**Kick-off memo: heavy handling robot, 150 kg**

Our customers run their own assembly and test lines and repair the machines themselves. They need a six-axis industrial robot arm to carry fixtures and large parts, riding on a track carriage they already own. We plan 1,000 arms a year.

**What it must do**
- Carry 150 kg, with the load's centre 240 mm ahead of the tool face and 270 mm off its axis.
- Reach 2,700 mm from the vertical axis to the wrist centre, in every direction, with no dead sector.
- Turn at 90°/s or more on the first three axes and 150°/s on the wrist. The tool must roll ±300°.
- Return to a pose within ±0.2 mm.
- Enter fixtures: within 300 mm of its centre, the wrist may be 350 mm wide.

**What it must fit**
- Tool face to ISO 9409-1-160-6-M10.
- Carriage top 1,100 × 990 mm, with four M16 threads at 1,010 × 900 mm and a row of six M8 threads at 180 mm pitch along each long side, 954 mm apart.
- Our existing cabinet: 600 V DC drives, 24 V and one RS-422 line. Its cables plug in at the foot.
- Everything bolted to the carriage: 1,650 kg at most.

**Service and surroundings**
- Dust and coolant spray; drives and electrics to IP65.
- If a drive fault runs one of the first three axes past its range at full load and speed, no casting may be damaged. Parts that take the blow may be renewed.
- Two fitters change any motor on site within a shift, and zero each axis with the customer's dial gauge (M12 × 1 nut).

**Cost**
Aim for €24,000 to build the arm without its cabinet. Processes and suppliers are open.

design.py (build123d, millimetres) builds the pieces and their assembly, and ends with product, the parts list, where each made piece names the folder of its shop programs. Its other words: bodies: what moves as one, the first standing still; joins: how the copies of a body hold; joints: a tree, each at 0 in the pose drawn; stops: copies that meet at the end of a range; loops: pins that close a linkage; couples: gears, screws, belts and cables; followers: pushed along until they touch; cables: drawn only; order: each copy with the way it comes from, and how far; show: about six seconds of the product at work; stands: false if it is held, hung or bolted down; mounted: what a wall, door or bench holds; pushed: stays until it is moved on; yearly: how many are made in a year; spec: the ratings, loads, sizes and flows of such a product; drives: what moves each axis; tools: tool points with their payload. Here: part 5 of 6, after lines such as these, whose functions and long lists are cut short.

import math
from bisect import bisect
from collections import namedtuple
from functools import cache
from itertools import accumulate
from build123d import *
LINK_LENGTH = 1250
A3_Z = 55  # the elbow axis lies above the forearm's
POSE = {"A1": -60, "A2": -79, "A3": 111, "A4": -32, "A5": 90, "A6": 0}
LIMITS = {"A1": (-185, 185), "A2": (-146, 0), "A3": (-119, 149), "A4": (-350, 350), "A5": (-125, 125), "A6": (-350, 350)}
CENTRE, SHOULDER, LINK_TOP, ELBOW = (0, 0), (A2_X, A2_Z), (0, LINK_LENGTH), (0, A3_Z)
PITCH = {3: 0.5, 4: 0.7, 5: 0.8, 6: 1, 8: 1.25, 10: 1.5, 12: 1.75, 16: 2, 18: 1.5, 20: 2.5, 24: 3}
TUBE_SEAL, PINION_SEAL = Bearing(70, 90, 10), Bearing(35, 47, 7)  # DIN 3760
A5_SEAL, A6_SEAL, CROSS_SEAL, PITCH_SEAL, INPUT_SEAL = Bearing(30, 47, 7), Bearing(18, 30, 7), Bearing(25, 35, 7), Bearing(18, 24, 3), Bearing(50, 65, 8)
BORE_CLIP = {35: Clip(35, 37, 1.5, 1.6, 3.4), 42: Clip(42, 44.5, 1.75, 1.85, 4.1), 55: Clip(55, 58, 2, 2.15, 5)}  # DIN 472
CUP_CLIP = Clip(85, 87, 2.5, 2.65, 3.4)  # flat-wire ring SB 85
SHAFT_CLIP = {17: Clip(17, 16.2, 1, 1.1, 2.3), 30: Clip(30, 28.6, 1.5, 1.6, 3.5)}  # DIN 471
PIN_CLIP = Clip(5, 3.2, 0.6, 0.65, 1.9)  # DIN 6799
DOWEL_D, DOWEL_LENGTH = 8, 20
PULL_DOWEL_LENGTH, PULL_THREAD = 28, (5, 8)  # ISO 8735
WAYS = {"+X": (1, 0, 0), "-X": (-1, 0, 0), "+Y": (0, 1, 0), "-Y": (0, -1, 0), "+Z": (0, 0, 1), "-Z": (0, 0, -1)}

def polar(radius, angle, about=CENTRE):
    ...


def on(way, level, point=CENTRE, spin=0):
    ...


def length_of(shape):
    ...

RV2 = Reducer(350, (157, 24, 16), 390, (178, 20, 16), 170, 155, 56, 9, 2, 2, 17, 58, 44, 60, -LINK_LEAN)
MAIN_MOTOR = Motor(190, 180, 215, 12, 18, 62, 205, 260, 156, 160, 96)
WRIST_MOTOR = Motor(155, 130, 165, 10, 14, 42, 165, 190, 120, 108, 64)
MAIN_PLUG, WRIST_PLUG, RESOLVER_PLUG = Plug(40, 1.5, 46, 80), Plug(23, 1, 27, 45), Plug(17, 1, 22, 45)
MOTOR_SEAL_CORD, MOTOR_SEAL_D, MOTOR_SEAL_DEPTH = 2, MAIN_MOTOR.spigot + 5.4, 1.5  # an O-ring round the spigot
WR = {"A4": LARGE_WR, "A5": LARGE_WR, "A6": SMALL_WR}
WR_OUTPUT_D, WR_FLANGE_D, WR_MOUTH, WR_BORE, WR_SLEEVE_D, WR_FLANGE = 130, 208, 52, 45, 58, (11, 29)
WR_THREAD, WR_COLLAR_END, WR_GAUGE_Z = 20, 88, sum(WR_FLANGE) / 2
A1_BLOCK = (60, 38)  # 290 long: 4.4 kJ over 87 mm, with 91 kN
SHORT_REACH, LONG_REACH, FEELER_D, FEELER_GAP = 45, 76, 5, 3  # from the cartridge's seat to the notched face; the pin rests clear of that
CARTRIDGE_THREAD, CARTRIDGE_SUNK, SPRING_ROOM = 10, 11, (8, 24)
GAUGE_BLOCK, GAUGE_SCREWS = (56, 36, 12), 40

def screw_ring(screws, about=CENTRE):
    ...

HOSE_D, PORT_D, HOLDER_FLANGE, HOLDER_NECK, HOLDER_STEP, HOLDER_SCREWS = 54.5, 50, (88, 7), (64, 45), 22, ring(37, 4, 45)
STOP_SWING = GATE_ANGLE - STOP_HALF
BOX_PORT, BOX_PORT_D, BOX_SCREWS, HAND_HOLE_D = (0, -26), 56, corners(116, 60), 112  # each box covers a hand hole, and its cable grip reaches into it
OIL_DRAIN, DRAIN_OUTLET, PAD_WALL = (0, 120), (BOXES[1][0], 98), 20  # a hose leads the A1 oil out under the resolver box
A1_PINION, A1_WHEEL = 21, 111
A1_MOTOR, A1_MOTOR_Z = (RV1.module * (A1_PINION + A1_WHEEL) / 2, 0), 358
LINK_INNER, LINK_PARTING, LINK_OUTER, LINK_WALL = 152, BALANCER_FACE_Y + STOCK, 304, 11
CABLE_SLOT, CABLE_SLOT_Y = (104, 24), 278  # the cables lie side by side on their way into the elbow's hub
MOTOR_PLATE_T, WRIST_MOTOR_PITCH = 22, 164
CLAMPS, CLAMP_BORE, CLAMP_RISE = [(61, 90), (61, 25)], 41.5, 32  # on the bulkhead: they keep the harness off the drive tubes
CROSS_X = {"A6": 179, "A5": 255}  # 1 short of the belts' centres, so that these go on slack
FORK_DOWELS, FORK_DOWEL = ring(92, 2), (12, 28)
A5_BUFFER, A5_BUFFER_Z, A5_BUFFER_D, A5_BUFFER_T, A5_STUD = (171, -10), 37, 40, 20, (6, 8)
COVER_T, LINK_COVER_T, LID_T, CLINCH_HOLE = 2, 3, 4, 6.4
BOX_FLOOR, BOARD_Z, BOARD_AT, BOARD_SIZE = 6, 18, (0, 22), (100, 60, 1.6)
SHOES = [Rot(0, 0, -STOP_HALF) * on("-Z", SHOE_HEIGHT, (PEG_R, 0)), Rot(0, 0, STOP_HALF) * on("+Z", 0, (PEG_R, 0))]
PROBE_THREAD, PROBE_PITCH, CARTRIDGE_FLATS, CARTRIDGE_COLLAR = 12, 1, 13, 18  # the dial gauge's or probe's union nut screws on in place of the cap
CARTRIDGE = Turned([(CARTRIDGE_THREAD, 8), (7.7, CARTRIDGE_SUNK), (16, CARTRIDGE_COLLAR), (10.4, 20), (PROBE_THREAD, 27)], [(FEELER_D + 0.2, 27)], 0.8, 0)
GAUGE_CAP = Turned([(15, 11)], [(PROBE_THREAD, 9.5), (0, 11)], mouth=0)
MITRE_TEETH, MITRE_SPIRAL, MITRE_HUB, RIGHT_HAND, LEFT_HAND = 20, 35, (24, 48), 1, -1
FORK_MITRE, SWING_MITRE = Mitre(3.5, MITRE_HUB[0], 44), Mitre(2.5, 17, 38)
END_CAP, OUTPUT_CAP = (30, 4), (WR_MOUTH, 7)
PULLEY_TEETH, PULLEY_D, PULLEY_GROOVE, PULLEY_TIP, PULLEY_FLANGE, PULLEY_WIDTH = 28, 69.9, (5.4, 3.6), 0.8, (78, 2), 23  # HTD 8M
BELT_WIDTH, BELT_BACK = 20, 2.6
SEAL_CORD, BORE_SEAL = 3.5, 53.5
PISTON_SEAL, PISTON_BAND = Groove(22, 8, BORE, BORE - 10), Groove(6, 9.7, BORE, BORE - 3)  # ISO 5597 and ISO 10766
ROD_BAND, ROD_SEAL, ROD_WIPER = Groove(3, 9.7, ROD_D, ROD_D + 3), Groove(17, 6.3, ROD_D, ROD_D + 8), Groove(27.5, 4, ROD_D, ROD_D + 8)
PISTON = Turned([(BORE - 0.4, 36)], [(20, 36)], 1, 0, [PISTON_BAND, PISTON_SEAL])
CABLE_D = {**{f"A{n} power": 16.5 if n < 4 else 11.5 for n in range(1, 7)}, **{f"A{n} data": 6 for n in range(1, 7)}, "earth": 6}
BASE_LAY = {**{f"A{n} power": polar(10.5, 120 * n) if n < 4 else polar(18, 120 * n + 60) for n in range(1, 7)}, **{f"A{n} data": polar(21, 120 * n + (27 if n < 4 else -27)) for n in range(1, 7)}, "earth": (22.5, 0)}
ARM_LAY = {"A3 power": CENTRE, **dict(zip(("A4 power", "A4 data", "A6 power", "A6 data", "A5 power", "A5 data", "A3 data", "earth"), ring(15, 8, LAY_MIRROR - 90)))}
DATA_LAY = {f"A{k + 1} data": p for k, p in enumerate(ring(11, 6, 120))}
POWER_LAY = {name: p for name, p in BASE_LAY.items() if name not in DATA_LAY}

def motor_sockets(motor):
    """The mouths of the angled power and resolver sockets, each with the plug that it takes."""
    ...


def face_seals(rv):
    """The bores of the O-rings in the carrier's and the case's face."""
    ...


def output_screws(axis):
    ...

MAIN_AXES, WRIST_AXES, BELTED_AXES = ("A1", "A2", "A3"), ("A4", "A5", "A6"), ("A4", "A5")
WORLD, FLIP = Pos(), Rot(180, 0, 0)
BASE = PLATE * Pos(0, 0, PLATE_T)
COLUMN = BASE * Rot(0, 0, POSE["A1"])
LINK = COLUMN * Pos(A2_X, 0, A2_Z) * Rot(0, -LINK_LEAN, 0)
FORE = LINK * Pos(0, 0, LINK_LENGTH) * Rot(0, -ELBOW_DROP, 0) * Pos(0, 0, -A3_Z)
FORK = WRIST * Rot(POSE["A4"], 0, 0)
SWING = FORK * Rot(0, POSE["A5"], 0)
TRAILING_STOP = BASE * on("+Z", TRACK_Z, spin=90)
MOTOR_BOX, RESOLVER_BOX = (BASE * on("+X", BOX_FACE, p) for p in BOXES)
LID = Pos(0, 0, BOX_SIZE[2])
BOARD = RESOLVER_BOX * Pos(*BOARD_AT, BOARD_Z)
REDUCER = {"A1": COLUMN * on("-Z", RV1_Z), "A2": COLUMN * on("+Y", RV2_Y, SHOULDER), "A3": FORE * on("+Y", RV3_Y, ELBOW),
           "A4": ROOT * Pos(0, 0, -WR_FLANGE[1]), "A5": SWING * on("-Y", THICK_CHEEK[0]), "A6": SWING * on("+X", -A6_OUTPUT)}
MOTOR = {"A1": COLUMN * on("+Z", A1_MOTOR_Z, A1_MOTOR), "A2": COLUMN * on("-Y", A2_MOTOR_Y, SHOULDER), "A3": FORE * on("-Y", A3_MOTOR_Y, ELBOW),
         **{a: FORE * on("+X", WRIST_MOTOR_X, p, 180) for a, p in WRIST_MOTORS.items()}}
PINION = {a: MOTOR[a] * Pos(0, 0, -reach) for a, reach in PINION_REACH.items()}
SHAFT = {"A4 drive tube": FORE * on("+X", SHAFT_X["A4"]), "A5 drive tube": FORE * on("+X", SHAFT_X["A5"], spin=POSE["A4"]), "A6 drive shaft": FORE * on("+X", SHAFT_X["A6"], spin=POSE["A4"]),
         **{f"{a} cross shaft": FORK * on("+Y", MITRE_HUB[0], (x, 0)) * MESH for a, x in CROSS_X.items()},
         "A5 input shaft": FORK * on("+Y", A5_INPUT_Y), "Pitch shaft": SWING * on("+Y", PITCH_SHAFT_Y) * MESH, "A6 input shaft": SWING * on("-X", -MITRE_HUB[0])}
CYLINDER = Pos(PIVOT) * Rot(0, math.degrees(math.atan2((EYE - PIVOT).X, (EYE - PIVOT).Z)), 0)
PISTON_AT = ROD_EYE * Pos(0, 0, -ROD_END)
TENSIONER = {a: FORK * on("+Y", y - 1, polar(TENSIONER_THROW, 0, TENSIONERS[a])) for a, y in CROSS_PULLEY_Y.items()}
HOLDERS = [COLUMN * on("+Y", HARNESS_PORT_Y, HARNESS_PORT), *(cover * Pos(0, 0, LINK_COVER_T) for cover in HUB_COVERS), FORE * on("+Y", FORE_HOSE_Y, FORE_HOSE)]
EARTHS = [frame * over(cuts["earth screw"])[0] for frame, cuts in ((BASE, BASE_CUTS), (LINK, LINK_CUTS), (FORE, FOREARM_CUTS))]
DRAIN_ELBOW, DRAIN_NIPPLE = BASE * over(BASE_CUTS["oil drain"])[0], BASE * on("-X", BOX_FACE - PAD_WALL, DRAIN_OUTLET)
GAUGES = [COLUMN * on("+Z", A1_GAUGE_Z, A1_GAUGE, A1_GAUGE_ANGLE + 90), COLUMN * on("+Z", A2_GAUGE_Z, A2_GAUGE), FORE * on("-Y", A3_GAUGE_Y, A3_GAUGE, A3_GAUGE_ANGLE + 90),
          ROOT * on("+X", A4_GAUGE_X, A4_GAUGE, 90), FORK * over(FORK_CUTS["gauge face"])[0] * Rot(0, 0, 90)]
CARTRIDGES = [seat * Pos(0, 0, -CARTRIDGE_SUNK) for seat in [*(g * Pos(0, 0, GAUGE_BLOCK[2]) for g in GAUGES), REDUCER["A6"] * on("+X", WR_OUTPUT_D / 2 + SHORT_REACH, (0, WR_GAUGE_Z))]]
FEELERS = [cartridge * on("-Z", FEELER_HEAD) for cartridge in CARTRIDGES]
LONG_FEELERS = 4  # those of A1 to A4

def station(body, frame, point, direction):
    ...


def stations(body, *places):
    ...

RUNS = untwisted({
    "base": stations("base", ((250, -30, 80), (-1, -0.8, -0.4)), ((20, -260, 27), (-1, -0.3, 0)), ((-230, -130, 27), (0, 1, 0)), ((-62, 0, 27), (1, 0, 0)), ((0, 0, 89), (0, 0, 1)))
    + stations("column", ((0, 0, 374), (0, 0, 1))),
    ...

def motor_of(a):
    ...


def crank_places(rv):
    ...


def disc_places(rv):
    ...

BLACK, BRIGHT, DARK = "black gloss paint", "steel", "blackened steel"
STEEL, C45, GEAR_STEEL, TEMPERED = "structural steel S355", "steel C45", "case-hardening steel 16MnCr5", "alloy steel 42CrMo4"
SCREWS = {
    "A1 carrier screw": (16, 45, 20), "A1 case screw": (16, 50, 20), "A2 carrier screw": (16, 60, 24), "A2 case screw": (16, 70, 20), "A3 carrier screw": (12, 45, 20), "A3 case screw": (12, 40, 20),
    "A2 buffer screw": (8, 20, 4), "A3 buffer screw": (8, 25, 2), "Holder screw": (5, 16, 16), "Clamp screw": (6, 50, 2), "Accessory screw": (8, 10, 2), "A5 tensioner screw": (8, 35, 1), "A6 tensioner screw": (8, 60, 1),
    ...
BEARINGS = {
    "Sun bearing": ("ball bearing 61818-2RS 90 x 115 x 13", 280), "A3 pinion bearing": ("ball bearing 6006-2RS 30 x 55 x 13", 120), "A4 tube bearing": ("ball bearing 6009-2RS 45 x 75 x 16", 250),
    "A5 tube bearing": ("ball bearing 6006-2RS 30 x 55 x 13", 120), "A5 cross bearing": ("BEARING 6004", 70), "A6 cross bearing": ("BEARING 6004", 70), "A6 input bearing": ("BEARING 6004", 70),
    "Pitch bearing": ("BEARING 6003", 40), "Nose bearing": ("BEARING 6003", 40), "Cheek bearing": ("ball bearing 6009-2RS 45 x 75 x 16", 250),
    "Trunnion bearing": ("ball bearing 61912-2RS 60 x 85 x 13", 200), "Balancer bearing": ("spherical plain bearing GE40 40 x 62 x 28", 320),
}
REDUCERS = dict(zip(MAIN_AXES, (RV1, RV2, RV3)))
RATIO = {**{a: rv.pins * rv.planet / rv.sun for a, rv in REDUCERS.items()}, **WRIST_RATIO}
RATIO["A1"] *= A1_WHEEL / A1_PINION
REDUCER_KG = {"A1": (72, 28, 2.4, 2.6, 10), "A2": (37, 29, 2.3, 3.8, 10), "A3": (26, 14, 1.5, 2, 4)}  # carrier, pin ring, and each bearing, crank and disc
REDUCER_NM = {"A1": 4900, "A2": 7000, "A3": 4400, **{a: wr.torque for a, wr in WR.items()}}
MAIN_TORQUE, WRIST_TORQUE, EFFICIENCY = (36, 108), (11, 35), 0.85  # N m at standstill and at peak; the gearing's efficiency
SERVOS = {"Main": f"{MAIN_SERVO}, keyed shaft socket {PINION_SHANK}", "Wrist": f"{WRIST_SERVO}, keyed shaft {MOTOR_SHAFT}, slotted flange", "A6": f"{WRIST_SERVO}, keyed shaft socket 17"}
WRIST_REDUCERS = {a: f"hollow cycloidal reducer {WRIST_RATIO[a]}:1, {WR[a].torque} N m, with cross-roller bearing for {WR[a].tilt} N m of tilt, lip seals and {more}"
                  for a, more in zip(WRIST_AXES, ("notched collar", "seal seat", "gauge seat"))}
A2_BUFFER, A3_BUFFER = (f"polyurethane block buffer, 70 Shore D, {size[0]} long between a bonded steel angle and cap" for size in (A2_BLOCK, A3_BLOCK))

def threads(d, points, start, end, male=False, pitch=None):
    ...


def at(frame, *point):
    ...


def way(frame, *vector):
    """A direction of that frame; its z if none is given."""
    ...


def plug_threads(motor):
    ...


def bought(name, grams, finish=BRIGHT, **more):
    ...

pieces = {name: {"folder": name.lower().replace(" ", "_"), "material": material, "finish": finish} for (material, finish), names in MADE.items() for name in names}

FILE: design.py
pieces["Resolver board"] = {"folder": "resolver_board", "material": "FR4", "finish": "green plastic"}  # its service lamp is read with the lid off
pieces["Gauge block"]["threads"] = threads(CARTRIDGE_THREAD, [CENTRE], GAUGE_BLOCK[2], 0)
pieces["Gauge cartridge"]["threads"] = threads(CARTRIDGE_THREAD, [CENTRE], CARTRIDGE.outside[0][1], 0, True) + threads(PROBE_THREAD, [CENTRE], CARTRIDGE.outside[-2][1], length_of(CARTRIDGE), True, PROBE_PITCH)
pieces["Gauge cap"] = bought(f"knurled protective screw cap M{PROBE_THREAD}x{PROBE_PITCH}", 7, "nickel", threads=threads(PROBE_THREAD, [CENTRE], 0, GAUGE_CAP.inside[0][1], pitch=PROBE_PITCH))
pieces["Piston"]["threads"] = threads(20, [CENTRE], length_of(PISTON), 0)
pieces["Piston rod"]["threads"] = threads(20, [CENTRE], 30, 0, True)
pieces |= {name: {"bought": f"ISO4762 M{d}x{length}", "finish": "zinc steel" if "motor screw" in name or name.startswith(("Column", "Accessory", "Earth", "A2 buffer", "A3 buffer")) else DARK} for name, (d, length, _) in SCREWS.items()}
pieces |= {f"{name} {part} ring": bought(kind, round(grams * share)) for name, (kind, grams) in BEARINGS.items() for part, share in (("inner", 0.35), ("outer", 0.65))}

pieces |= {f"{name} key": bought("parallel key DIN 6885-3 A 5 x 3 x 16", 2) if "tube" in name else bought("parallel key DIN 6885 A 5 x 5 x 16", 3) for name in SHAFT}
pieces |= {name: bought(f"ground spiral mitre gear, case-hardened, module {gear.module}, {MITRE_TEETH} teeth, {hand} hand, keyed bore {bore}", grams, material=GEAR_STEEL)
           for name, gear, hand, bore, grams in (("Mitre gear 30", FORK_MITRE, "right", 30, 310), ("Mitre gear 17", FORK_MITRE, "left", 17, 400), ("Nose mitre gear", FORK_MITRE, "right", 17, 400),
                                                 ("Pitch mitre gear", SWING_MITRE, "left", 17, 250), ("Input mitre gear", SWING_MITRE, "right", 17, 250))}
# Shims set the mitre gears' backlash, and pass their thrust to the bearings.
pieces |= {f"{name} shim": bought(f"pack of shim rings DIN 988 {size}", grams)
           for name, size, grams in (("Tube gear", "30 x 42 x 1", 5.3), ("Cross gear", "20 x 28 x 2", 4.7), ("Shaft gear", "17 x 24 x 5", 9), ("Input gear", "20 x 28 x 10", 23), ("Pulley", "45 x 55 x 4", 24))}
pieces |= {f"Circlip {d}": bought(f"circlip {standard} {d} x {clip.thickness}", round(0.025 * d * clip.breadth * clip.thickness, 1), DARK, material="spring steel", flexible=True)
           for standard, clips in (("DIN 472", BORE_CLIP), ("DIN 471", SHAFT_CLIP), ("SB", {CUP_CLIP.seat: CUP_CLIP})) for d, clip in clips.items()}
pieces |= {f"{name} seal": bought(f"radial shaft seal {seal.bore} x {seal.d} x {seal.width}", grams, "black rubber", material="rubber FKM")
           for name, seal, grams in (("A3 pinion", PINION_SEAL, 8), ("A5 tube", A5_SEAL, 12), ("A6 shaft", A6_SEAL, 6), ("Cross shaft", CROSS_SEAL, 6), ("Pitch shaft", PITCH_SEAL, 1.5), ("A5 input", INPUT_SEAL, 18))}
pieces |= {f"{name} plug": bought(f"keyed round plug M{plug.thread}, {rating}", grams, "nickel", threads=[{"male": False, "d": plug.thread, "pitch": plug.pitch, "from": [0, 0, -10], "to": [0, 0, 0]}])
           for name, plug, rating, grams in (("Main power", MAIN_PLUG, "3 + PE + 2 poles, 630 V 70 A", 380), ("Wrist power", WRIST_PLUG, "3 + PE + 2 poles, 630 V 30 A", 90), ("Resolver", RESOLVER_PLUG, "12 poles, 60 V 3 A", 50))}
pieces |= {f"{name} washer": {"bought": f"ISO7089 M{d}"} for name, d in (("Anchor", 24), ("Earth", 8), ("Wrist motor", 10), ("Roll flange", 10), ("Fork", 10), ("Cheek", 10))}
pieces |= {f"{name} key": bought("parallel key DIN 6885 A 8 x 7 x 20", 8) for name in ("Sun gear", "A1 pinion", "A2 pinion", "A3 pinion")}
pieces |= {f"{name} dowel": {"bought": f"ISO2338 {DOWEL_D}x{DOWEL_LENGTH}"} for name in (*MAIN_AXES, "Motor plate", "Wrist")}
pieces |= {f"{name} plug": bought("screw plug DIN 908 M18x1.5 with bonded seal", 30, "zinc steel", threads=threads(18, [CENTRE], 0, -11, True)) for name in ("Oil", "Drain", "Column", "Forearm", "Wrist", "Gallery")}
for a, rv in REDUCERS.items():
    unit = f"two-stage cycloidal reducer {REDUCER_NM[a]} N m with angular-contact bearings and lip seal"
    pieces |= {f"{a} {part}": bought(unit, round(1000 * kg), BLACK if part in ("carrier", "pin ring") else BRIGHT) for part, kg in zip(("carrier", "pin ring", "main bearing", "crank", "cycloidal disc"), REDUCER_KG[a])}
    pieces[f"{a} pin ring"]["threads"] = threads(rv.case_screws[2], screw_ring(rv.case_screws), rv.length, rv.length - 28)
    pieces |= {f"{a} {side} O-ring": {"bought": f"ORING {bore}x{SEAL_CORD}", "material": "rubber NBR"} for side, bore in zip(("carrier", "case"), face_seals(rv))}
pieces["A2 carrier"]["threads"] = threads(16, screw_ring(RV2.carrier_screws), 0, 26)
for size, motor, kilos in (("Main", MAIN_MOTOR, (8, 10, 3, 0.3, 6)), ("Wrist", WRIST_MOTOR, (3.6, 3.6, 1.2, 0.3, 2.4)), ("A6", WRIST_MOTOR, (3.6, 3.6, 1.2, 0.3, 2))):
    parts = {"case": "#38383b paint", "stator": "copper", "brake": DARK, "resolver": "brass", "rotor": BRIGHT}
    pieces |= {f"{size} motor {part}": bought(SERVOS[size], round(1000 * kg), finish) for (part, finish), kg in zip(parts.items(), kilos)}
    pieces[f"{size} motor case"]["threads"] = plug_threads(motor)
for a, unit in WRIST_REDUCERS.items():
    case, output, sleeve = (round(1000 * kg) for kg in WR[a].kilos)
    pieces |= {f"{a} reducer case": bought(unit, case, "#8f8a80 paint"), f"{a} reducer output": bought(unit, output, threads=threads(10, output_screws(a), 0, WR_THREAD)), f"{a} reducer input": bought(unit, sleeve)}
pieces["A6 reducer case"]["threads"] = [{"male": False, "d": CARTRIDGE_THREAD, "pitch": PITCH[CARTRIDGE_THREAD],
                                         "from": [WR_OUTPUT_D / 2 + SHORT_REACH, 0, WR_GAUGE_Z], "to": [WR_OUTPUT_D / 2 + SHORT_REACH - GAUGE_BLOCK[2], 0, WR_GAUGE_Z]}]
pieces |= {
    "Motor socket": bought("keyed modular bulkhead connector size 32 B for six motors and brakes, 690 V, contacts of 70 A and 40 A", 700, "grey paint"),
    "Data socket": bought("keyed flange socket M23, 17 poles, 24 V", 60, "nickel"),
    "Anchor bolt": {"bought": "ISO4017 M24x60"}, "A6 motor key": bought("parallel key DIN 6885 A 5 x 5 x 32", 6), "Clinch nut": {"bought": "CLINCH M5"}, "Gauge clip": {"bought": f"DIN6799 {PIN_CLIP.groove}"},
    "Drain elbow": bought("adjustable hose elbow M18x1.5 for a 10 mm hose", 70, "brass", threads=threads(18, [CENTRE], 0, -11, True)),
    "Drain nipple": bought("hose nipple M18x1.5 for a 10 mm hose", 40, "brass", threads=threads(18, [CENTRE], 0, -8, True)),
    "A2 drain hose": bought("oil drain hose with swivel union M18x1.5 and screw plug", 110, "#c9b66b plastic", threads=threads(18, [CENTRE], 0, -11, True)),
    "Thread cap": bought("plastic blanking screw M16", 3, "light grey plastic", threads=threads(16, [CENTRE], 0, -10, True)),
    "Fill valve": bought("test coupling M18x1.5 with check valve and cap, 400 bar, to fill, bleed and let down", 80, "zinc steel", threads=threads(18, [CENTRE], 0, -11, True)),
    "Pressure gauge": bought("glycerine pressure gauge 50, 0 to 250 bar, rear stem M12", 130, threads=threads(12, [CENTRE], 0, -10, True)),
    "Filler plug": bought("taper screw plug DIN 906 M18x1.5", 15, "zinc steel", threads=threads(18, [CENTRE], 10, 0, True)),
    "Burst plug": bought("screw plug M18x1.5 with rupture disc, 210 bar", 30, "zinc steel", threads=threads(18, [CENTRE], 0, -11, True)),
    "A1 buffer": bought(f"cast polyurethane buffer segment {A1_BLOCK[0]} x {A1_BLOCK[1]}, 70 Shore D", 800, "black rubber", material="TPU"),
    "A2 buffer": bought(A2_BUFFER, 710, "black rubber", material="TPU"), "A2 buffer foot": bought(A2_BUFFER, 410, DARK, material=STEEL), "A2 buffer cap": bought(A2_BUFFER, 290, DARK, material=STEEL),
    "A3 buffer": bought(A3_BUFFER, 180, "black rubber", material="TPU"), "A3 buffer foot": bought(A3_BUFFER, 250, DARK, material=STEEL), "A3 buffer cap": bought(A3_BUFFER, 160, DARK, material=STEEL),
    "A5 buffer": bought(f"polyurethane stop buffer {A5_BUFFER_D} x {A5_BUFFER_T}, 70 Shore D, on a steel stud M{A5_STUD[0]}", 45, "black rubber", material="TPU", threads=threads(A5_STUD[0], [CENTRE], 0, -A5_STUD[1], True)),
    "Fork dowel": {"bought": f"ISO2338 {FORK_DOWEL[0]}x{FORK_DOWEL[1]}"}, "Cheek dowel": bought(f"hardened pull dowel pin ISO 8735 {DOWEL_D} x {PULL_DOWEL_LENGTH}, with inside thread and air flat", 9),
    "Locating pin": {"bought": "ISO2338 20x50"}, "Sword pin": bought("hardened and ground flat-sided dowel pin 20 x 50", 90),
    "Cable tube seal": bought("radial shaft seal 70 x 90 x 10", 40, "black rubber", material="rubber NBR"),
    **{f"{name} cap": bought(f"rubber-coated sealing cap {d} x {width}", grams, "black rubber", material="rubber NBR") for name, (d, width), grams in (("End", END_CAP, 4), ("Output", OUTPUT_CAP, 14))},
    "Motor O-ring": {"bought": f"ORING {MAIN_MOTOR.spigot}x{MOTOR_SEAL_CORD}", "material": "rubber NBR"}, "Bore seal": {"bought": f"ORING {BORE_SEAL}x{SEAL_CORD}", "material": "rubber NBR"},
    **{name: bought(f"polyurethane {kind} {groove.top} x {groove.bottom} x {groove.width}", grams, "blue rubber", material="TPU")
       for name, kind, groove, grams in (("Piston seal", "piston U-cup seal, 400 bar,", PISTON_SEAL, 7), ("Rod seal", "rod U-cup seal, 400 bar,", ROD_SEAL, 3), ("Rod wiper", "rod wiper", ROD_WIPER, 2))},
    **{f"{name} guide band": bought(f"split guide band of bronze-filled PTFE {groove.top} x {groove.bottom} x {groove.width}", 6, "brown plastic", material="PTFE", flexible=True) for name, groove in (("Piston", PISTON_BAND), ("Rod", ROD_BAND))},
    "Hose holder": bought("split swivel flange for corrugated conduit NW 48", 80, "black plastic", material="PA6"),
    "Harness clamp": bought(f"hinged cable clamp {CLAMP_BORE} with an M6 boss", 20, "black plastic", material="PA6", threads=threads(6, [CENTRE], 0, 11)),
    "Tube bush": bought("split polyurethane cable protection bush 60", 30, "black rubber", material="TPU"),
    **{f"{name} grip": bought(f"split strain-relief grommet {port} for {len(lay)} cables", 40, "black rubber", material="rubber NBR")
       for name, port, lay in (("Power cable", BOX_PORT_D, POWER_LAY), ("Data cable", BOX_PORT_D, DATA_LAY), ("Harness", PORT_D, ARM_LAY))},
    **{f"Tensioner {part}": bought("eccentric tensioner with ball-bearing idler pulley HTD 24-8M-20", grams) for part, grams in (("hub", 80), ("wheel", 130))},
    "Tensioner spacer": bought("steel spacer sleeve 8.4 x 20 x 26", 53, "zinc steel"),
    "Yoke sleeve": bought("rubber clamp liner 114 x 120", 18, "black rubber", material="rubber NBR"),
    **dict.fromkeys(("Needle bearing", "A6 steady bearing"), bought("sealed drawn-cup needle roller bearing HK1816-2RS", 17)),
    "A5 steady bearing": bought("sealed drawn-cup needle roller bearing HK3016-2RS", 31),
    "Accumulator": bought("nitrogen bladder accumulator 114 x 570, 330 bar", 11000, BLACK, threads=threads(18, [CENTRE], 0, -13, True)),
    **{name: bought(f"toothed belt HTD {2 * centres + 8 * PULLEY_TEETH}-8M-{BELT_WIDTH}", 80, "black rubber", material="rubber CR")
       for name, centres in (("Motor belt", WRIST_MOTOR_PITCH), ("A5 wrist belt", CROSS_X["A5"] + 1), ("A6 wrist belt", CROSS_X["A6"] + 1))},
}


# ---------------------------------------------------------------- what moves as one
def some(name, *numbers):
    return [f"{name}-{n}" for n in numbers]


def first(*names):
    return [f"{name}-1" for name in names]


def lot(name, count, which=0):
    """So many copies of a piece: the first lot of them, or a later one."""
    return some(name, *range(which * count + 1, (which + 1) * count + 1))


def screws(*names):
    return [copy for name in names for copy in lot(f"{name} screw", SCREWS[f"{name} screw"][2])]


def motor_parts(a):
    """An axis's motor: its standing parts, rotor, washers, screws and plugs."""
    k = (int(a[1]) - 1) % 3
    size = "Main" if a in MAIN_AXES else "Wrist"
    *standing, rotor = (f"A6 motor {part}-1" if a == "A6" else f"{size} motor {part}-{k + 1}" for part in ("case", "stator", "brake", "resolver", "rotor"))
    return standing, rotor, lot("Wrist motor washer", 4, k) * (a in WRIST_AXES), lot(f"{size} motor screw", 4, k), [f"{size} power plug-{k + 1}", f"Resolver plug-{a[1]}"]


def motors(*axes):
    return [copy for standing, _, washers, bolts, plugs in map(motor_parts, axes) for copy in standing + washers + bolts + plugs]


def gauge_pin(n):
    return f"Long gauge pin-{n}" if n <= LONG_FEELERS else f"Gauge pin-{n - LONG_FEELERS}"


def cartridge(n):
    return [gauge_pin(n), *(f"Gauge {part}-{n}" for part in ("cartridge", "cap", "clip", "spring"))]


def gauges(*numbers):
    return [copy for n in numbers for copy in (f"Gauge block-{n}", *cartridge(n), *lot("Gauge screw", 2, n - 1))]


def holders(*numbers):
    return [copy for n in numbers for copy in (f"Hose holder-{n}", f"Harness grip-{n}", *lot("Holder screw", 4, n - 1))]


def block_buffer(a, n):
    return [f"{a} buffer{part}-{n}" for part in (" foot", "", " cap")]


def buffers(a):
    return block_buffer(a, 1) + block_buffer(a, 2) + screws(f"{a} buffer")


def keys(name):
    return first("A6 drive shaft key", "A6 motor key") if name == "A6 drive shaft" else lot(f"{name} key", 2 if name in SHAFT else 1)


def carrier_side(a):
    return first(f"{a} carrier", f"{a} carrier O-ring", f"{a} dowel") + screws(f"{a} carrier")


def case_side(a):
    return first(f"{a} pin ring", f"{a} case O-ring") + [f"{a} dowel-2"] + lot(f"{a} main bearing", 2) + screws(f"{a} case")


def balancer_end(n):
    return [f"{name}-{n}" for name in ("Balancer pin", "Balancer bearing inner ring", "Pin retainer", "Retainer screw")]


ROTOR = {a: motor_parts(a)[1] for a in POSE}
# each shaft, with what is pressed onto it
ON_SHAFT = {
    "Sun gear": ["Centre wheel-1", *lot("Sun bearing inner ring", 2)],
    "A1 pinion": [ROTOR["A1"]], "A2 pinion": [ROTOR["A2"]], "A3 pinion": [ROTOR["A3"], "A3 pinion bearing inner ring-1"],
    "A4 drive tube": first("Pulley 45", "A4 tube bearing inner ring", "A4 reducer input", "A5 steady bearing"),
    "A5 drive tube": ["Pulley 30-3", "Mitre gear 30-1", "Nose sleeve-1", *lot("A6 steady bearing", 2), *lot("A5 tube bearing inner ring", 2)],
    "A6 drive shaft": ["Nose mitre gear-1", "Nose bearing inner ring-1"],
    "A5 cross shaft": ["Mitre gear 17-1", "Pulley 17-1", *lot("A5 cross bearing inner ring", 2)],
    "A6 cross shaft": ["Mitre gear 17-2", "Pulley 17-2", *lot("A6 cross bearing inner ring", 2)],
    "A5 input shaft": ["Pulley 45-2", *first("A5 reducer input", "Needle bearing", "Pitch shaft seal", "Cheek bearing inner ring")],
    "Pitch shaft": ["Pulley 17-3", "Pitch mitre gear-1", "Pitch bearing inner ring-1"],
    "A6 input shaft": ["Input mitre gear-1", "A6 input bearing inner ring-1", "A6 reducer input-1"],
}
CARRIED = {
    "A5 drive tube": first("Tube gear shim", "Circlip 30", "Circlip 35", "Nose bearing outer ring", "A6 shaft seal"), "A6 drive shaft": [ROTOR["A6"], "Shaft gear shim-1", "Circlip 17-1"],
    "A5 cross shaft": ["Cross gear shim-1"], "A6 cross shaft": ["Cross gear shim-2"], "A5 input shaft": ["Pulley shim-1"], "Pitch shaft": ["Shaft gear shim-2", "Circlip 17-2"], "A6 input shaft": ["Input gear shim-1"],
}
bodies = {
    "base": first("Mounting plate", "Base"),
    "trailing stop": [*lot("Trailing stop", 2), "A1 buffer-1"],
    "column": first("Column", "Stop peg", "Column cover", "Cable tube seal", "Filler plug", "Rating plate", "Serial plate", "Column plug", "A2 drain hose") + lot("Motor O-ring", 2) + screws("Column cover") + lot("Sun bearing outer ring", 2)
    + lot("Thread cap", 4) + carrier_side("A1") + carrier_side("A2") + motors("A1", "A2") + gauges(1, 2) + holders(1) + buffers("A2") + balancer_end(1),
    "link arm": first("Link arm", "Shoulder cover", "Elbow cover", "Core cap") + screws("Link cover") + lot("Oil plug", 4) + lot("Clinch nut", 8) + ["Earth washer-2", "Earth screw-2"]
    + case_side("A2") + case_side("A3") + holders(2, 3) + balancer_end(2),
    "forearm": first("Forearm", "Motor plate", "Wrist root", "A4 reducer case", "A3 pinion seal", "A3 pinion bearing outer ring", "Circlip 55", "A4 tube bearing outer ring", "A5 tube bearing outer ring")
    + ["Core cap-2", "Harness grip-5", "Earth washer-3", "Earth screw-3", "Motor O-ring-3"] + screws("Motor plate", "Wrist root", "Clamp", "Accessory") + lot("Wrist reducer screw", 12) + lot("Motor plate dowel", 2)
    + lot("Forearm plug", 2) + lot("Motor belt", 2) + lot("Harness clamp", 2) + carrier_side("A3") + motors("A3", *WRIST_AXES) + gauges(3, 4) + holders(4) + buffers("A3"),
    "fork": first("Wrist fork", "Roll flange", "Cross block", "Belt cover", "Trunnion", "Trunnion bearing inner ring", "A5 wrist belt", "A6 wrist belt", "A4 reducer output", "A5 reducer output")
    + first("A5 tube seal", "A5 input seal", "Cheek bearing outer ring", "Tensioner spacer") + ["A5 tube bearing outer ring-2", "Circlip 55-2"] + lot("Roll flange washer", 10) + lot("Fork washer", 10) + lot("Cheek washer", 10)
    + screws("Roll flange", "Fork", "Cross block", "Cheek", "Belt cover", "Trunnion", "A5 tensioner", "A6 tensioner") + lot("Wrist dowel", 2) + lot("Tensioner hub", 2) + lot("Wrist plug", 2)
    + lot("A5 cross bearing outer ring", 2) + lot("A6 cross bearing outer ring", 2) + lot("Cross shaft seal", 2) + gauges(5) + lot("A5 buffer", 2) + lot("Fork dowel", 2) + lot("Cheek dowel", 2),
    "swing": first("Swing housing", "Swing cap", "Pitch cup", "End cap", "Trunnion bearing outer ring", "Pitch bearing outer ring", "A6 input bearing outer ring", "A5 reducer case", "A6 reducer case")
    + ["Circlip 35-2", "Circlip 42-1", "Circlip 85-1", "Wrist plug-3"] + screws("Swing cap") + lot("Wrist reducer screw", 12, 1) + lot("Wrist reducer screw", 12, 2) + cartridge(6),
    "flange": first("Tool flange", "A6 reducer output", "Output cap") + screws("Tool flange") + lot("Wrist dowel", 2, 1),
    **{name: [f"{name}-1", *keys(name), *pressed, *CARRIED.get(name, [])] for name, pressed in ON_SHAFT.items()},
    **{f"{a} tensioner": [f"Tensioner wheel-{n}"] for n, a in enumerate(TENSIONER, 1)},
    "A4 rotor": [ROTOR["A4"], "Pulley 30-1"], "A5 rotor": [ROTOR["A5"], "Pulley 30-2"],
    **{f"{a} {part} {n}": [f"{a} {part}-{n}"] for a in MAIN_AXES for part, count in (("crank", 3), ("cycloidal disc", 2)) for n in range(1, count + 1)},
    "cylinder": first("Cylinder barrel", "Cylinder foot", "Cylinder head", "Balancer eye", "Balancer bearing outer ring", "Accumulator yoke", "Gland", "Rod seal", "Rod wiper", "Rod guide band", "Bore seal")
    + screws("Gland") + lot("Accumulator", 2) + lot("Yoke sleeve", 2) + first("Gallery plug", "Burst plug", "Fill valve", "Pressure gauge"),
    "piston": ["Piston rod-1", "Piston-1", "Piston seal-1", "Piston guide band-1", "Balancer eye-2", "Balancer bearing outer ring-2"],
}
# Hubs go on warm, and pinions and input shafts go in chilled, so that no force passes through a bearing's balls.
PRESSED_IN = {
    "Junction box-1": ["Power cable grip-1"], "Junction box-2": ["Data cable grip-1"],
    "Accumulator yoke-1": lot("Yoke sleeve", 2),
    "Mounting plate-1": first("Locating pin", "Sword pin"),
    "Cable tube-1": lot("Tube bush", 2),
    **{f"Hose holder-{n}": [f"Harness grip-{n}"] for n in range(1, len(HOLDERS) + 1)},
    "Base-1": ["Cable tube-1", "A1 dowel-2"], "Trailing stop-1": ["A1 buffer-1"], "Trailing stop-2": ["A1 buffer-1"],
    "Column-1": first("Stop peg", "Cable tube seal", "A1 dowel", "A2 dowel", "Balancer pin") + ["Sun bearing outer ring-2"],
    **{f"{a} {part}-1": [f"{a} {side} O-ring-1"] for a in MAIN_AXES for part, side in (("carrier", "carrier"), ("pin ring", "case"))},
    "A1 carrier-1": first("Sun bearing outer ring", "A1 carrier O-ring"),
    "Gland-1": ["Bore seal-1"], "Piston-1": ["Piston seal-1"],
    "Link arm-1": ["Core cap-1", "A2 dowel-2", "A3 dowel-2", "Balancer pin-2"],
    "Shoulder cover-1": lot("Clinch nut", 4), "Elbow cover-1": lot("Clinch nut", 4, 1),
    "Forearm-1": ["Core cap-2", "Harness grip-5", *lot("Motor plate dowel", 2), *first("A3 dowel", "A3 pinion seal", "A3 pinion bearing outer ring")],
    "Nose sleeve-1": first("Nose bearing outer ring", "A6 shaft seal"),
    "Roll flange-1": ["A5 tube bearing outer ring-2", "A5 tube seal-1", *lot("Wrist dowel", 2), *lot("Fork dowel", 2)],
    "Wrist fork-1": ["Cheek bearing outer ring-1", *lot("Cheek dowel", 2)],
    "A5 reducer output-1": ["A5 input seal-1"], "A6 reducer output-1": ["Output cap-1"],
    "Tool flange-1": lot("Wrist dowel", 2, 1),
    "Cross block-1": lot("A5 cross bearing outer ring", 2) + lot("A6 cross bearing outer ring", 2) + lot("Cross shaft seal", 2),
    "Swing housing-1": ["A6 input bearing outer ring-1"],
    "Swing cap-1": ["Trunnion bearing outer ring-1"],
    "Pitch cup-1": first("Pitch bearing outer ring", "End cap"),
    "Trunnion-1": ["Trunnion bearing inner ring-1"],
    ROTOR["A4"]: ["Pulley 30-1"], ROTOR["A5"]: ["Pulley 30-2"],
    **{f"Balancer {holder}-{n}": [f"Balancer bearing {side} ring-{n}"] for n in (1, 2) for holder, side in (("pin", "inner"), ("eye", "outer"))},
    **{f"{name}-1": pressed for name, pressed in ON_SHAFT.items()},
}
CLIPPED = {"Circlip 55-1": "Forearm-1", "Circlip 55-2": "Roll flange-1", "Circlip 30-1": "A5 drive tube-1", "Circlip 35-1": "Nose sleeve-1", "Circlip 17-1": "A6 drive shaft-1", "Circlip 35-2": "Pitch cup-1",
           "Circlip 17-2": "Pitch shaft-1", "Circlip 85-1": "Swing cap-1", "Circlip 42-1": "Swing housing-1", **{f"Gauge clip-{n}": gauge_pin(n) for n in range(1, len(FEELERS) + 1)}}
WELDS = [("Balancer eye-1", "Cylinder foot-1"), ("Balancer eye-2", "Piston rod-1"), ("Accumulator yoke-1", "Cylinder foot-1"), ("Cylinder foot-1", "Cylinder barrel-1"), ("Cylinder head-1", "Cylinder barrel-1")]


# ---------------------------------------------------------------- joints and gearing
def hinge(name, carrier, frame, moves=None, **more):
    return {"name": name, "type": "hinge", "on": carrier, "moves": moves or name, "at": at(frame), "axis": way(frame), **more}


def couple(follows, drive, follower, driver, **more):
    return {"follows": follows, "drive": drive, "between": [follower, driver], **more}


CHAIN = ("base", "column", "link arm", "forearm", "fork", "swing", "flange")
# The ranges are the controller's; the buffers of A1, A2, A3 and A5 are met about a degree beyond them.
joints = [hinge(a, CHAIN[k], REDUCER[a] * (WORLD if a == "A4" else FLIP), CHAIN[k + 1], range=[limit - POSE[a] for limit in LIMITS[a]]) for k, a in enumerate(POSE)]
joints += [
    hinge("trailing stop", "base", TRAILING_STOP, range=[-STOP_SWING, STOP_SWING], lifts_off=True),  # it only rests in its track, 5 under the column's deck
    hinge("cylinder", "column", CYLINDER * on("+Y", 0)),
    {"name": "piston", "type": "slide", "on": "cylinder", "moves": "piston", "at": at(PISTON_AT), "axis": way(CYLINDER)},
    hinge("Sun gear", "column", REDUCER["A1"]),
    *(hinge(name, carrier, SHAFT[name]) for name, carrier in zip(SHAFT, ("forearm", "fork", "fork", "fork", "fork", "fork", "swing", "swing"))),
    *(hinge(f"{a} rotor", "forearm", MOTOR[a]) for a in BELTED_AXES),
    *(hinge(f"{a} tensioner", "fork", place) for a, place in TENSIONER.items()),
]
couples = []
for (a, rv), carrier, sun in zip(REDUCERS.items(), ("column", "column", "forearm"), ("Sun gear", "A2 pinion", "A3 pinion")):
    joints += [hinge(f"{a} pinion", carrier, PINION[a] * FLIP)]
    joints += [hinge(f"{a} crank {k + 1}", carrier, REDUCER[a] * place) for k, place in enumerate(crank_places(rv))]
    joints += [hinge(f"{a} cycloidal disc {k + 1}", f"{a} crank 1", REDUCER[a] * crank_places(rv)[0] * place) for k, place in enumerate(disc_places(rv))]
    couples += [couple(sun, f"{a} crank 1", f"{sun}-1", f"{a} crank-1", ratio=-rv.planet / rv.sun)]
    couples += [couple(f"{a} crank {n}", sun, f"{a} crank-{n}", f"{sun}-1", ratio=-rv.sun / rv.planet) for n in (2, 3)]
    couples += [couple(f"{a} cycloidal disc {n}", f"{a} crank 1", f"{a} cycloidal disc-{n}", f"{a} crank-1", ratio=-1, unit=True) for n in ((2,) if a == "A2" else (1, 2))]
couples += [
    *(couple(f"{a} crank 1", a, f"{a} crank-1", f"{a} carrier-1", ratio=REDUCERS[a].pins, unit=True) for a in ("A1", "A3")),
    couple("A2 cycloidal disc 1", "A2", "A2 cycloidal disc-1", "A2 pin ring-1", ratio=RV2.pins, unit=True),
    couple("A2 crank 1", "A2 cycloidal disc 1", "A2 crank-1", "A2 cycloidal disc-1", ratio=-1, unit=True),
    couple("A1 pinion", "Sun gear", "A1 pinion-1", "Centre wheel-1", ratio=-A1_WHEEL / A1_PINION),
    couple("A4 drive tube", "A4", "A4 reducer input-1", "A4 reducer output-1", ratio=-RATIO["A4"], unit=True),
    couple("A4 rotor", "A4 drive tube", "Pulley 30-1", "Pulley 45-1", belt="Motor belt-1"),
    couple("A5 input shaft", "A5", "A5 reducer input-1", "A5 reducer case-1", ratio=RATIO["A5"] + 1, unit=True),
    couple("A5 cross shaft", "A5 input shaft", "Pulley 17-1", "Pulley 45-2", belt="A5 wrist belt-1"),
    couple("A5 drive tube", "A5 cross shaft", "Mitre gear 30-1", "Mitre gear 17-1", ratio=-1),
    couple("A5 rotor", "A5 drive tube", "Pulley 30-2", "Pulley 30-3", belt="Motor belt-2"),
    couple("A6 input shaft", "A6", "A6 reducer input-1", "A6 reducer output-1", ratio=-RATIO["A6"], unit=True),
    couple("Pitch shaft", "A6 input shaft", "Pitch mitre gear-1", "Input mitre gear-1", ratio=1),
    couple("A6 cross shaft", "Pitch shaft", "Pulley 17-2", "Pulley 17-3", belt="A6 wrist belt-1"),
    couple("A6 drive shaft", "A6 cross shaft", "Nose mitre gear-1", "Mitre gear 17-2", ratio=-1),
    *(couple(f"{a} tensioner", f"{a} cross shaft", f"Tensioner wheel-{n}", f"Pulley 17-{n}", belt=f"{a} wrist belt-1") for n, a in enumerate(TENSIONER, 1)),
]
SPEED = {"A1": 110, "A2": 110, "A3": 100, "A4": 170, "A5": 170, "A6": 238}


def drive(a):
    """Motor and gearing alone. The counterbalance leaves A2 at most 4,300 N m of weight and payload."""
    rated, peak = (round(torque * RATIO[a] * EFFICIENCY, -1) for torque in (MAIN_TORQUE if a in MAIN_AXES else WRIST_TORQUE))
    limit = REDUCER_NM[a]
    coupled = {"with": "A4"} if a in ("A5", "A6") else {}
    return {"joint": a, "by": [motor_parts(a)[0][1], ROTOR[a]], "rated": min(rated, limit), "peak": min(peak, 2.5 * limit), "speed": SPEED[a], "brake": True, **coupled}


# ---------------------------------------------------------------- cables and hoses
BOARD_PLUGS, BOARD_PLUG_Y, BOARD_INLET = [14 * k - 35 for k in range(6)], -20, (0, 24)
FLAT_WAY = [(CABLE_SLOT_Y, 975), (CABLE_SLOT_Y, 1110), (CABLE_SLOT_Y - 12, LINK_LENGTH - 52)]
# From where a cable leaves the bundle to its plug
BRANCHES = {
    "A1 power": [((20, -100, 490), (0.3, -1, 0.4)), ((205, -178, 535), (1, 0, 0.1))],
    "A1 data": [((30, -90, 530), (0.3, -1, 0.6)), ((200, -135, 585), (1, 0, 0))],
    "A2 power": [((-45, -55, 520), (-0.5, -0.6, 1)), ((-165, -215, 584), (-0.7, -0.7, 0))],
    "A2 data": [((-50, -40, 540), (-0.5, -0.6, 1)), ((-185, -235, 605), (-0.7, -0.8, 0.1))],
    "A3 power": [((100, -205, -162), (0.2, -1, 0.1))],
    "A3 data": [((84, -235, -150), (0, -1, 0.25))],
    "A4 power": [((140, -140, -100), (0.5, 0, 1)), ((215, -112, 115), (0.3, 0.1, 1))],
    "A4 data": [((150, -125, -100), (0.5, 0, 1)), ((228, -108, 90), (0.3, 0.1, 1))],
    "A5 power": [((155, -135, -160), (1, 0, 0))],
    "A5 data": [((155, -130, -185), (1, 0, 0))],
    "A6 power": [((160, -145, -120), (0.7, 0, 0.7)), ((228, -112, -20), (0.6, 0.25, 0.8))],
    "A6 data": [((170, -130, -130), (0.7, 0, 0.7)), ((238, -108, -48), (0.6, 0.25, 0.8))],
}


def bundled(name, *runs):
    """A cable's stations along those runs, at its place in the bundle."""
    return [station(body, frame, (BASE_LAY if run == "base" else ARM_LAY)[name], (0, 0, 1)) for run in runs for body, frame in RUNS[run]]


def side_by_side(name):
    """A cable's stations through the link arm's slot."""
    row = sorted(ARM_LAY, key=lambda other: (LINK.inverse() * RUNS["link"][-1][1] * Pos(*ARM_LAY[other])).position.X)
    edges = [0, *accumulate(CABLE_D[other] + 1 for other in row)]
    x = (edges[row.index(name)] + edges[row.index(name) + 1] - edges[-1]) / 2
    return stations("link arm", *(((x, y, z), (0, 0, 1)) for y, z in FLAT_WAY))


def from_box(name):
    """From the resolver board or the back of the motor socket, through the box's grip and up through A1."""
    if name in DATA_LAY:
        port = RESOLVER_BOX * Pos(*BOX_PORT) * Pos(*DATA_LAY[name])
        plug = (port.inverse() * BOARD * Pos(BOARD_PLUGS[int(name[1]) - 1], BOARD_PLUG_Y, BOARD_SIZE[2])).position
        start = [station("base", port, *place) for place in ((plug, (0, 0, 1)), ((plug.X / 2, plug.Y / 2, plug.Z + math.hypot(plug.X, plug.Y) / 2), (-plug.X, -plug.Y)), ((0, 0, plug.Z), (0, 0, -1)))]
    else:
        port = MOTOR_BOX * Pos(*BOX_PORT) * Pos(POWER_LAY[name][0], -POWER_LAY[name][1])
        start = [station("base", port * LID, (0, 10, LID_T - 14), (0, 0, -1)), station("base", port, (0, 0, BOX_FLOOR), (0, 0, -1))]
    return [*start, station("base", port, (0, 0, -PAD_WALL), (0, 0, -1)), *bundled(name, "base")]


def to_forearm(name):
    return [*side_by_side(name), *bundled(name, "elbow hose", "forearm")]


def cable(d, line, finish="dark grey rubber"):
    return {"d": d, "finish": finish, "through": [[body, [round(v, 2) for v in point], [round(v, 4) for v in direction]] for body, point, direction in line]}


def motor_cable(a, kind):
    name = f"{a} {kind}"
    body = "forearm" if name in ARM_LAY else "column"
    mouth, plug = motor_sockets(motor_of(a))[kind == "data"]
    arm = [*bundled(name, "column", "shoulder hose", "link"), *to_forearm(name)] if name in ARM_LAY else []
    return cable(CABLE_D[name], [*from_box(name), *arm, *stations(body, *BRANCHES[name]), station(body, MOTOR[a] * mouth, (0, 0, plug.length), (0, 0, -1))])


def earth_leads():
    """From the motor socket to the link arm's earth screw, and from there to the forearm's."""
    lower = [*from_box("earth"), *bundled("earth", "column", "shoulder hose"), station("link arm", EARTHS[1], (-6.5, 0, 5.5), (1, 0, 0))]
    upper = [station("link arm", EARTHS[1], (-6.5, 0, 8), (-1, 0, 0.3)), *stations("link arm", ((12, LINK_PARTING + 6, 180), (0, 0, 1))), *bundled("earth", "link")[1:], *to_forearm("earth"),
             station("forearm", EARTHS[2], (0, -40, 24), (0, 1, 0)), station("forearm", EARTHS[2], (0, -6.5, 5), (0, 1, -0.6))]
    return [cable(CABLE_D["earth"], line) for line in (lower, upper)]


def hose(run):
    """Corrugated conduit round the bundle, from holder to holder."""
    return cable(HOSE_D, [station(body, frame, CENTRE, (0, 0, 1)) for body, frame in RUNS[run][1:-1]], "black rubber")


INLET_LEAD = cable(4, [station("base", RESOLVER_BOX * LID, (0, 0, LID_T - 10), (0, 1, -0.5)), station("base", BOARD, (*BOARD_INLET, BOARD_SIZE[2]), (0, 0, -1))])
DRAIN_HOSE = cable(15, [station("base", DRAIN_ELBOW, (30, 0, 30), (1, 0, 0)), station("base", DRAIN_NIPPLE, (0, 0, 30), (0, 0, -1))], "black rubber")


# ---------------------------------------------------------------- order of assembly
def put(names, frame=None, direction="+Z", travel=120):
    step = {"put": [names] if isinstance(names, str) else names}
    return step if frame is None else {**step, "from": way(frame, *WAYS[direction]), "travel": travel}


def steer(names, frame, *moves):
    """A step of several straight moves in that frame, listed from the piece's place outward."""
    return {**put(names), "path": [[round(v, 3) for v in (frame * Pos(*move)).position - frame.position] for move in moves]}


def group(name, *steps):
    return {"group": name, "steps": list(steps)}


def bearing(name, n=1):
    return [f"{name} bearing inner ring-{n}", f"{name} bearing outer ring-{n}"]


def key(name, n, frame=None):
    return put(keys(name)[n - 1], SHAFT[name] if frame is None else frame, "+X", 12)


def reducer(a):
    if a in WRIST_AXES:
        return [f"{a} reducer {part}-1" for part in ("case", "output", "input")]
    return first(f"{a} carrier", f"{a} pin ring") + lot(f"{a} main bearing", 2) + lot(f"{a} crank", 3) + lot(f"{a} cycloidal disc", 2)

def sealed_reducer(a, *more):
    return group(f"{a} reducer", put(reducer(a)), put(f"{a} carrier O-ring-1", REDUCER[a], "-Z", 20), put(f"{a} case O-ring-1", REDUCER[a], "+Z", 20), *more)


def fit_motor(a, *first_steps, travel=120):
    standing, rotor, washers, bolts, plugs = motor_parts(a)
    if a in MAIN_AXES:
        steps = [group(f"{a} motor", put(f"{a} pinion-1"), key(f"{a} pinion", 1, PINION[a]), put([*standing, rotor], MOTOR[a])), put(f"@{a} motor", MOTOR[a], travel=travel)]
    elif first_steps:
        steps = [group(f"{a} motor", put([*standing, rotor]), *first_steps), put(f"@{a} motor", MOTOR[a])]
    else:
        steps = [put([*standing, rotor], MOTOR[a])]
    if a == "A1":  # through the column's side hatch
        plugging = [steer(plug, COLUMN, (0, -20, 0), (x, 0, 0), (0, 0, z), (0, -300, 0)) for plug, (x, z) in zip(plugs, ((78, -139), (100, -185)))]
    else:
        plugging = [put(plugs, MOTOR[a], "-Y" if a in MAIN_AXES else "-Z", 20)]
    return [*steps, *[put(washers, MOTOR[a], travel=300)] * bool(washers), put(bolts, MOTOR[a], travel=300), *plugging]


def fit_cartridge(n):
    frame = CARTRIDGES[n - 1]
    return [group(f"feeler {n}", put(gauge_pin(n)), put(f"Gauge clip-{n}", FEELERS[n - 1], "-X", 10)),
            *(put(name, frame, travel=80) for name in (f"Gauge spring-{n}", f"@feeler {n}", f"Gauge cartridge-{n}", f"Gauge cap-{n}"))]


def fit_gauge(n):
    return [*fit(f"Gauge block-{n}", lot("Gauge screw", 2, n - 1), GAUGES[n - 1], travel=40), *fit_cartridge(n)]


def fit_buffers(a, frame):
    return [put(copy, frame, "+Y") for copy in (block_buffer(a, 1), block_buffer(a, 2), screws(f"{a} buffer"))]


def fit_holder(n):
    return [*fit(f"Hose holder-{n}", lot("Holder screw", 4, n - 1), HOLDERS[n - 1], travel=50), put(f"Harness grip-{n}", HOLDERS[n - 1], travel=50)]


def fit_earth(n):
    return fit(f"Earth washer-{n}", [f"Earth screw-{n}"], EARTHS[n - 1], travel=150)


def fit_belt(a, n, pulley):
    """The belt goes on slack, and the eccentric tensioner is then turned against it and locked by its screw."""
    return [*(put(copy, FORK, "+Y") for copy in (f"Pulley 17-{n}", f"{a} wrist belt-1", pulley)), *fit([f"Tensioner hub-{n}", f"Tensioner wheel-{n}"], f"{a} tensioner", FORK, "+Y")]


def fit(piece, screw, frame, direction="+Z", travel=120):
    """A piece, and then its screws from the same side."""
    return [put(piece, frame, direction, travel), put(screws(screw) if isinstance(screw, str) else screw, frame, direction, travel)]


def fit_cross_shaft(a, n):
    name = f"{a} cross shaft"
    return [put(f"Cross shaft seal-{n}", FORK, "-Y"), put(bearing(f"{a} cross"), FORK, "-Y"), put(f"{name}-1", FORK, "+Y"), put(bearing(f"{a} cross", 2), FORK, "+Y"),
            put(f"Cross gear shim-{n}", FORK, "-Y", 40), key(name, 1), key(name, 2), put(f"Mitre gear 17-{n}", FORK, "-Y", 40)]


# Lids, the belt cover, the cross block, the pitch cup and the wrist's housings go on with liquid sealant; fork and swing housing are then filled a third full with gear oil
# The motor plate and the wrist motors go on with sealant that stays soft, so that the outer two can slide.
order = [
    put("Mounting plate-1"), put(first("Locating pin", "Sword pin"), BASE),
    sealed_reducer("A1", put(bearing("Sun"), COLUMN), put("Sun gear-1", COLUMN), key("Sun gear", 1, COLUMN), put("Centre wheel-1", COLUMN)),
    group("trailing stop", put("A1 buffer-1"), *(put(f"Trailing stop-{n}", TRAILING_STOP * shoe, "+Y", 30) for n, shoe in enumerate(SHOES, 1))),
    group("foot", put("Base-1"), put("Drain elbow-1", BASE, "-Z", 200), steer("Drain nipple-1", BASE, (-30, 0, 0), (0, 0, -200)), put("Drain plug-1", BASE, "+X"),
          put("A1 dowel-2", BASE, travel=200), put("@trailing stop", BASE)),
    group("pedestal", put("Column-1"), put(first("Cable tube seal", "Stop peg", "A1 dowel"), COLUMN, "-Z"), put(bearing("Sun", 2), COLUMN, "-Z"),
          *fit("@A1 reducer", "A1 carrier", COLUMN, "-Z", 200), *fit("@foot", "A1 case", COLUMN, "-Z", 200), put("Cable tube-1", COLUMN, "-Z", 400), put("Tube bush-1", COLUMN, "-Z", 200)),
    put("@pedestal", BASE),
    *(steer(lot(name, 2, k), BASE, (0, 0, 70), polar(300, 45 + 90 * k)) for k in range(4) for name in ("Anchor washer", "Anchor bolt")),
    steer("Tube bush-2", COLUMN, (0, 0, 100), A1_MOTOR, (0, 0, 600)), steer("Filler plug-1", COLUMN, (0, 0, 300), (0, -400, 0)), put("Motor O-ring-1", COLUMN, travel=720),
    *fit_motor("A1", travel=720), *fit_gauge(1), *fit_buffers("A2", COLUMN),
    put(first("A2 dowel", "Balancer pin"), COLUMN, "+Y", 200), *fit_holder(1),
    sealed_reducer("A2"), put("@A2 reducer", COLUMN, "+Y", 300), put(screws("A2 carrier"), COLUMN, "-Y", 300), put(first("Column plug", "A2 drain hose") + ["Motor O-ring-2"], COLUMN, "-Y", 300),
    *fit_motor("A2", travel=300), *fit_gauge(2),
    put("A2 dowel-2", LINK, "+Y"), put("Link arm-1", LINK, "+Y"), put(screws("A2 case"), LINK, "+Y", 220), *fit_earth(2), put("A3 dowel-2", LINK, "-Y"),
    put(["Balancer pin-2", "Core cap-1", *lot("Oil plug", 4)], LINK, "+Y", 200),
    group("rod", put("Piston rod-1"), put("Balancer eye-2", CYLINDER), put(bearing("Balancer", 2), CYLINDER, "+Y")),
    group("gland", put("Gland-1"), put(first("Rod seal", "Bore seal"), CYLINDER, "-Z", 40), put("Rod guide band-1", CYLINDER, "-Z", 40), put("Rod wiper-1", CYLINDER, travel=40)),
    group("piston", put("@rod"), put("@gland", CYLINDER, "-Z", 450), *(put(copy, CYLINDER, "-Z") for copy in first("Piston", "Piston seal", "Piston guide band"))),
    group("counterbalance", put("Cylinder barrel-1"), put("Cylinder foot-1", CYLINDER, "-Z"), put("Accumulator yoke-1", CYLINDER, "-Z"), put("Balancer eye-1", CYLINDER, "-Z"),
          put("Cylinder head-1", CYLINDER), put(bearing("Balancer"), CYLINDER, "+Y"), put("@piston", CYLINDER, travel=450), put(screws("Gland"), CYLINDER, travel=32),
          put("Burst plug-1", CYLINDER, "-X"), put(lot("Yoke sleeve", 2), CYLINDER, "-Z"), put(lot("Accumulator", 2), CYLINDER, "-Z", 500), put("Gallery plug-1", CYLINDER, "+X"),
          put("Fill valve-1", CYLINDER), put("Pressure gauge-1", CYLINDER, "+Y")),
    put("@counterbalance", COLUMN, "+Y", 200), *fit(lot("Pin retainer", 2), "Retainer", COLUMN, "+Y"),
    sealed_reducer("A3"),
    group("arm", put("Forearm-1"), put("A3 pinion seal-1", FORE, "+Y"), put(bearing("A3 pinion"), FORE, "+Y"), put(first("Circlip 55", "A3 dowel"), FORE, "+Y"), *fit("@A3 reducer", "A3 carrier", FORE, "+Y", 200),
          *(steer(f"Harness clamp-{n}", FORE, (-20, -40, 0), (-70, 0, A3_Z - z), (0, -300, 0)) for n, (_, z) in enumerate(CLAMPS, 1)), put(screws("Clamp") + lot("Motor plate dowel", 2), FORE, "+X"),
          *fit_holder(4), *fit_buffers("A3", FORE), put(["Core cap-2", "Harness grip-5", *lot("Forearm plug", 2), *screws("Accessory")], FORE, "-Y"), *fit_earth(3), *fit_gauge(3)),
    put("@arm", FORE, "-Y", 200), put(screws("A3 case"), LINK, "+Y"), put("Motor O-ring-3", FORE, "-Y", 300), *fit_motor("A3", travel=300),
    group("A4 tube", put("A4 drive tube-1"), put("A5 steady bearing-1", FORE, "+X", 160)),
    put(bearing("A4 tube"), FORE, "+X"), put("@A4 tube", FORE, "-X", 900), key("A4 drive tube", 1), key("A4 drive tube", 2), put("Pulley 45-1", FORE, "+X"), put("Motor belt-1", FORE, "+X"),
    *fit("Wrist root-1", "Wrist root", FORE, "-X"), *fit(reducer("A4"), lot("Wrist reducer screw", 12), FORE, "-X"), *fit_gauge(4),
    put(lot("Wrist dowel", 2), FORE, "-X"), put("Roll flange-1", FORE, "-X"), *fit(lot("Roll flange washer", 10), "Roll flange", FORE, "-X"), put("A5 tube seal-1", FORE, "-X"),
    group("A5 tube", put("A5 drive tube-1"), put("A6 steady bearing-1", FORE, "-X", 160), put("A6 steady bearing-2", FORE, "+X", 160), put("Circlip 30-1", FORE, "-X"), put(bearing("A5 tube", 2), FORE, "-X")),
    put("@A5 tube", FORE, "-X", 1100), put(["Circlip 55-2", "Tube gear shim-1"], FORE, "-X"), key("A5 drive tube", 1), key("A5 drive tube", 2),
    *(put(copy, FORE, "-X") for copy in first("Mitre gear 30", "Nose sleeve", "A6 shaft seal")),
    put("Pulley 30-3", FORE, "+X"), put("Motor belt-2", FORE, "+X"), put(bearing("A5 tube"), FORE, "+X"), *fit("Motor plate-1", "Motor plate", FORE, "+X"),
    group("A6 shaft", put("A6 drive shaft-1"), put("Circlip 17-1", FORE, "-X"), put(bearing("Nose"), FORE, "-X")),
    put("@A6 shaft", FORE, "-X", 1200), put(first("Circlip 35", "Shaft gear shim"), FORE, "-X"), key("A6 drive shaft", 1), key("A6 drive shaft", 2), put("Nose mitre gear-1", FORE, "-X"),
    *fit_motor("A4", put("Pulley 30-1", FORE, "-X")), *fit_motor("A5", put("Pulley 30-2", FORE, "-X")), *fit_motor("A6"),
    put(lot("Fork dowel", 2), FORK, "-X"), put("Wrist fork-1", FORK, "-X", 200),
    *(steer(lot("Fork washer", 5, k), FORK, (-12, 0, 0), (0, 0, z)) for k, z in enumerate((-60, 60))), put(screws("Fork"), FORK, "-X", 60),
    put(first("A5 buffer", "Wrist plug"), FORK), put(["A5 buffer-2", "Wrist plug-2"], FORK, "-Z"),
    # The spiral gears roll into mesh: as they go in, the cross shafts and the pitch shaft are left free to turn.
    group("cross gear", put("Cross block-1"), *fit_cross_shaft("A5", 1), *fit_cross_shaft("A6", 2)), *fit("@cross gear", "Cross block", FORK, "+Y", 150),
    group("A6 input", put("A6 input shaft-1"), key("A6 input shaft", 2)),
    group("swing", put("Swing housing-1"), *(put(copy, SWING, "-X", 200) for copy in (bearing("A6 input"), "Circlip 42-1", "@A6 input")),
          steer("Input gear shim-1", SWING, (40, 0, 0), (0, 130, 0)), key("A6 input shaft", 1), steer("Input mitre gear-1", SWING, (26, 0, 0), (0, 130, 0)), put("Wrist plug-3", SWING, "+X"),
          *fit("Swing cap-1", "Swing cap", SWING, "-Y"), *fit(reducer("A5"), lot("Wrist reducer screw", 12, 1), SWING, "+Y"), *fit(reducer("A6"), lot("Wrist reducer screw", 12, 2), SWING, "-X"),
          put("A5 input seal-1", SWING, "+Y"), *fit_cartridge(6), put(["Output cap-1", *lot("Wrist dowel", 2, 1)], SWING, "-X"), *fit("Tool flange-1", "Tool flange", SWING, "-X")),
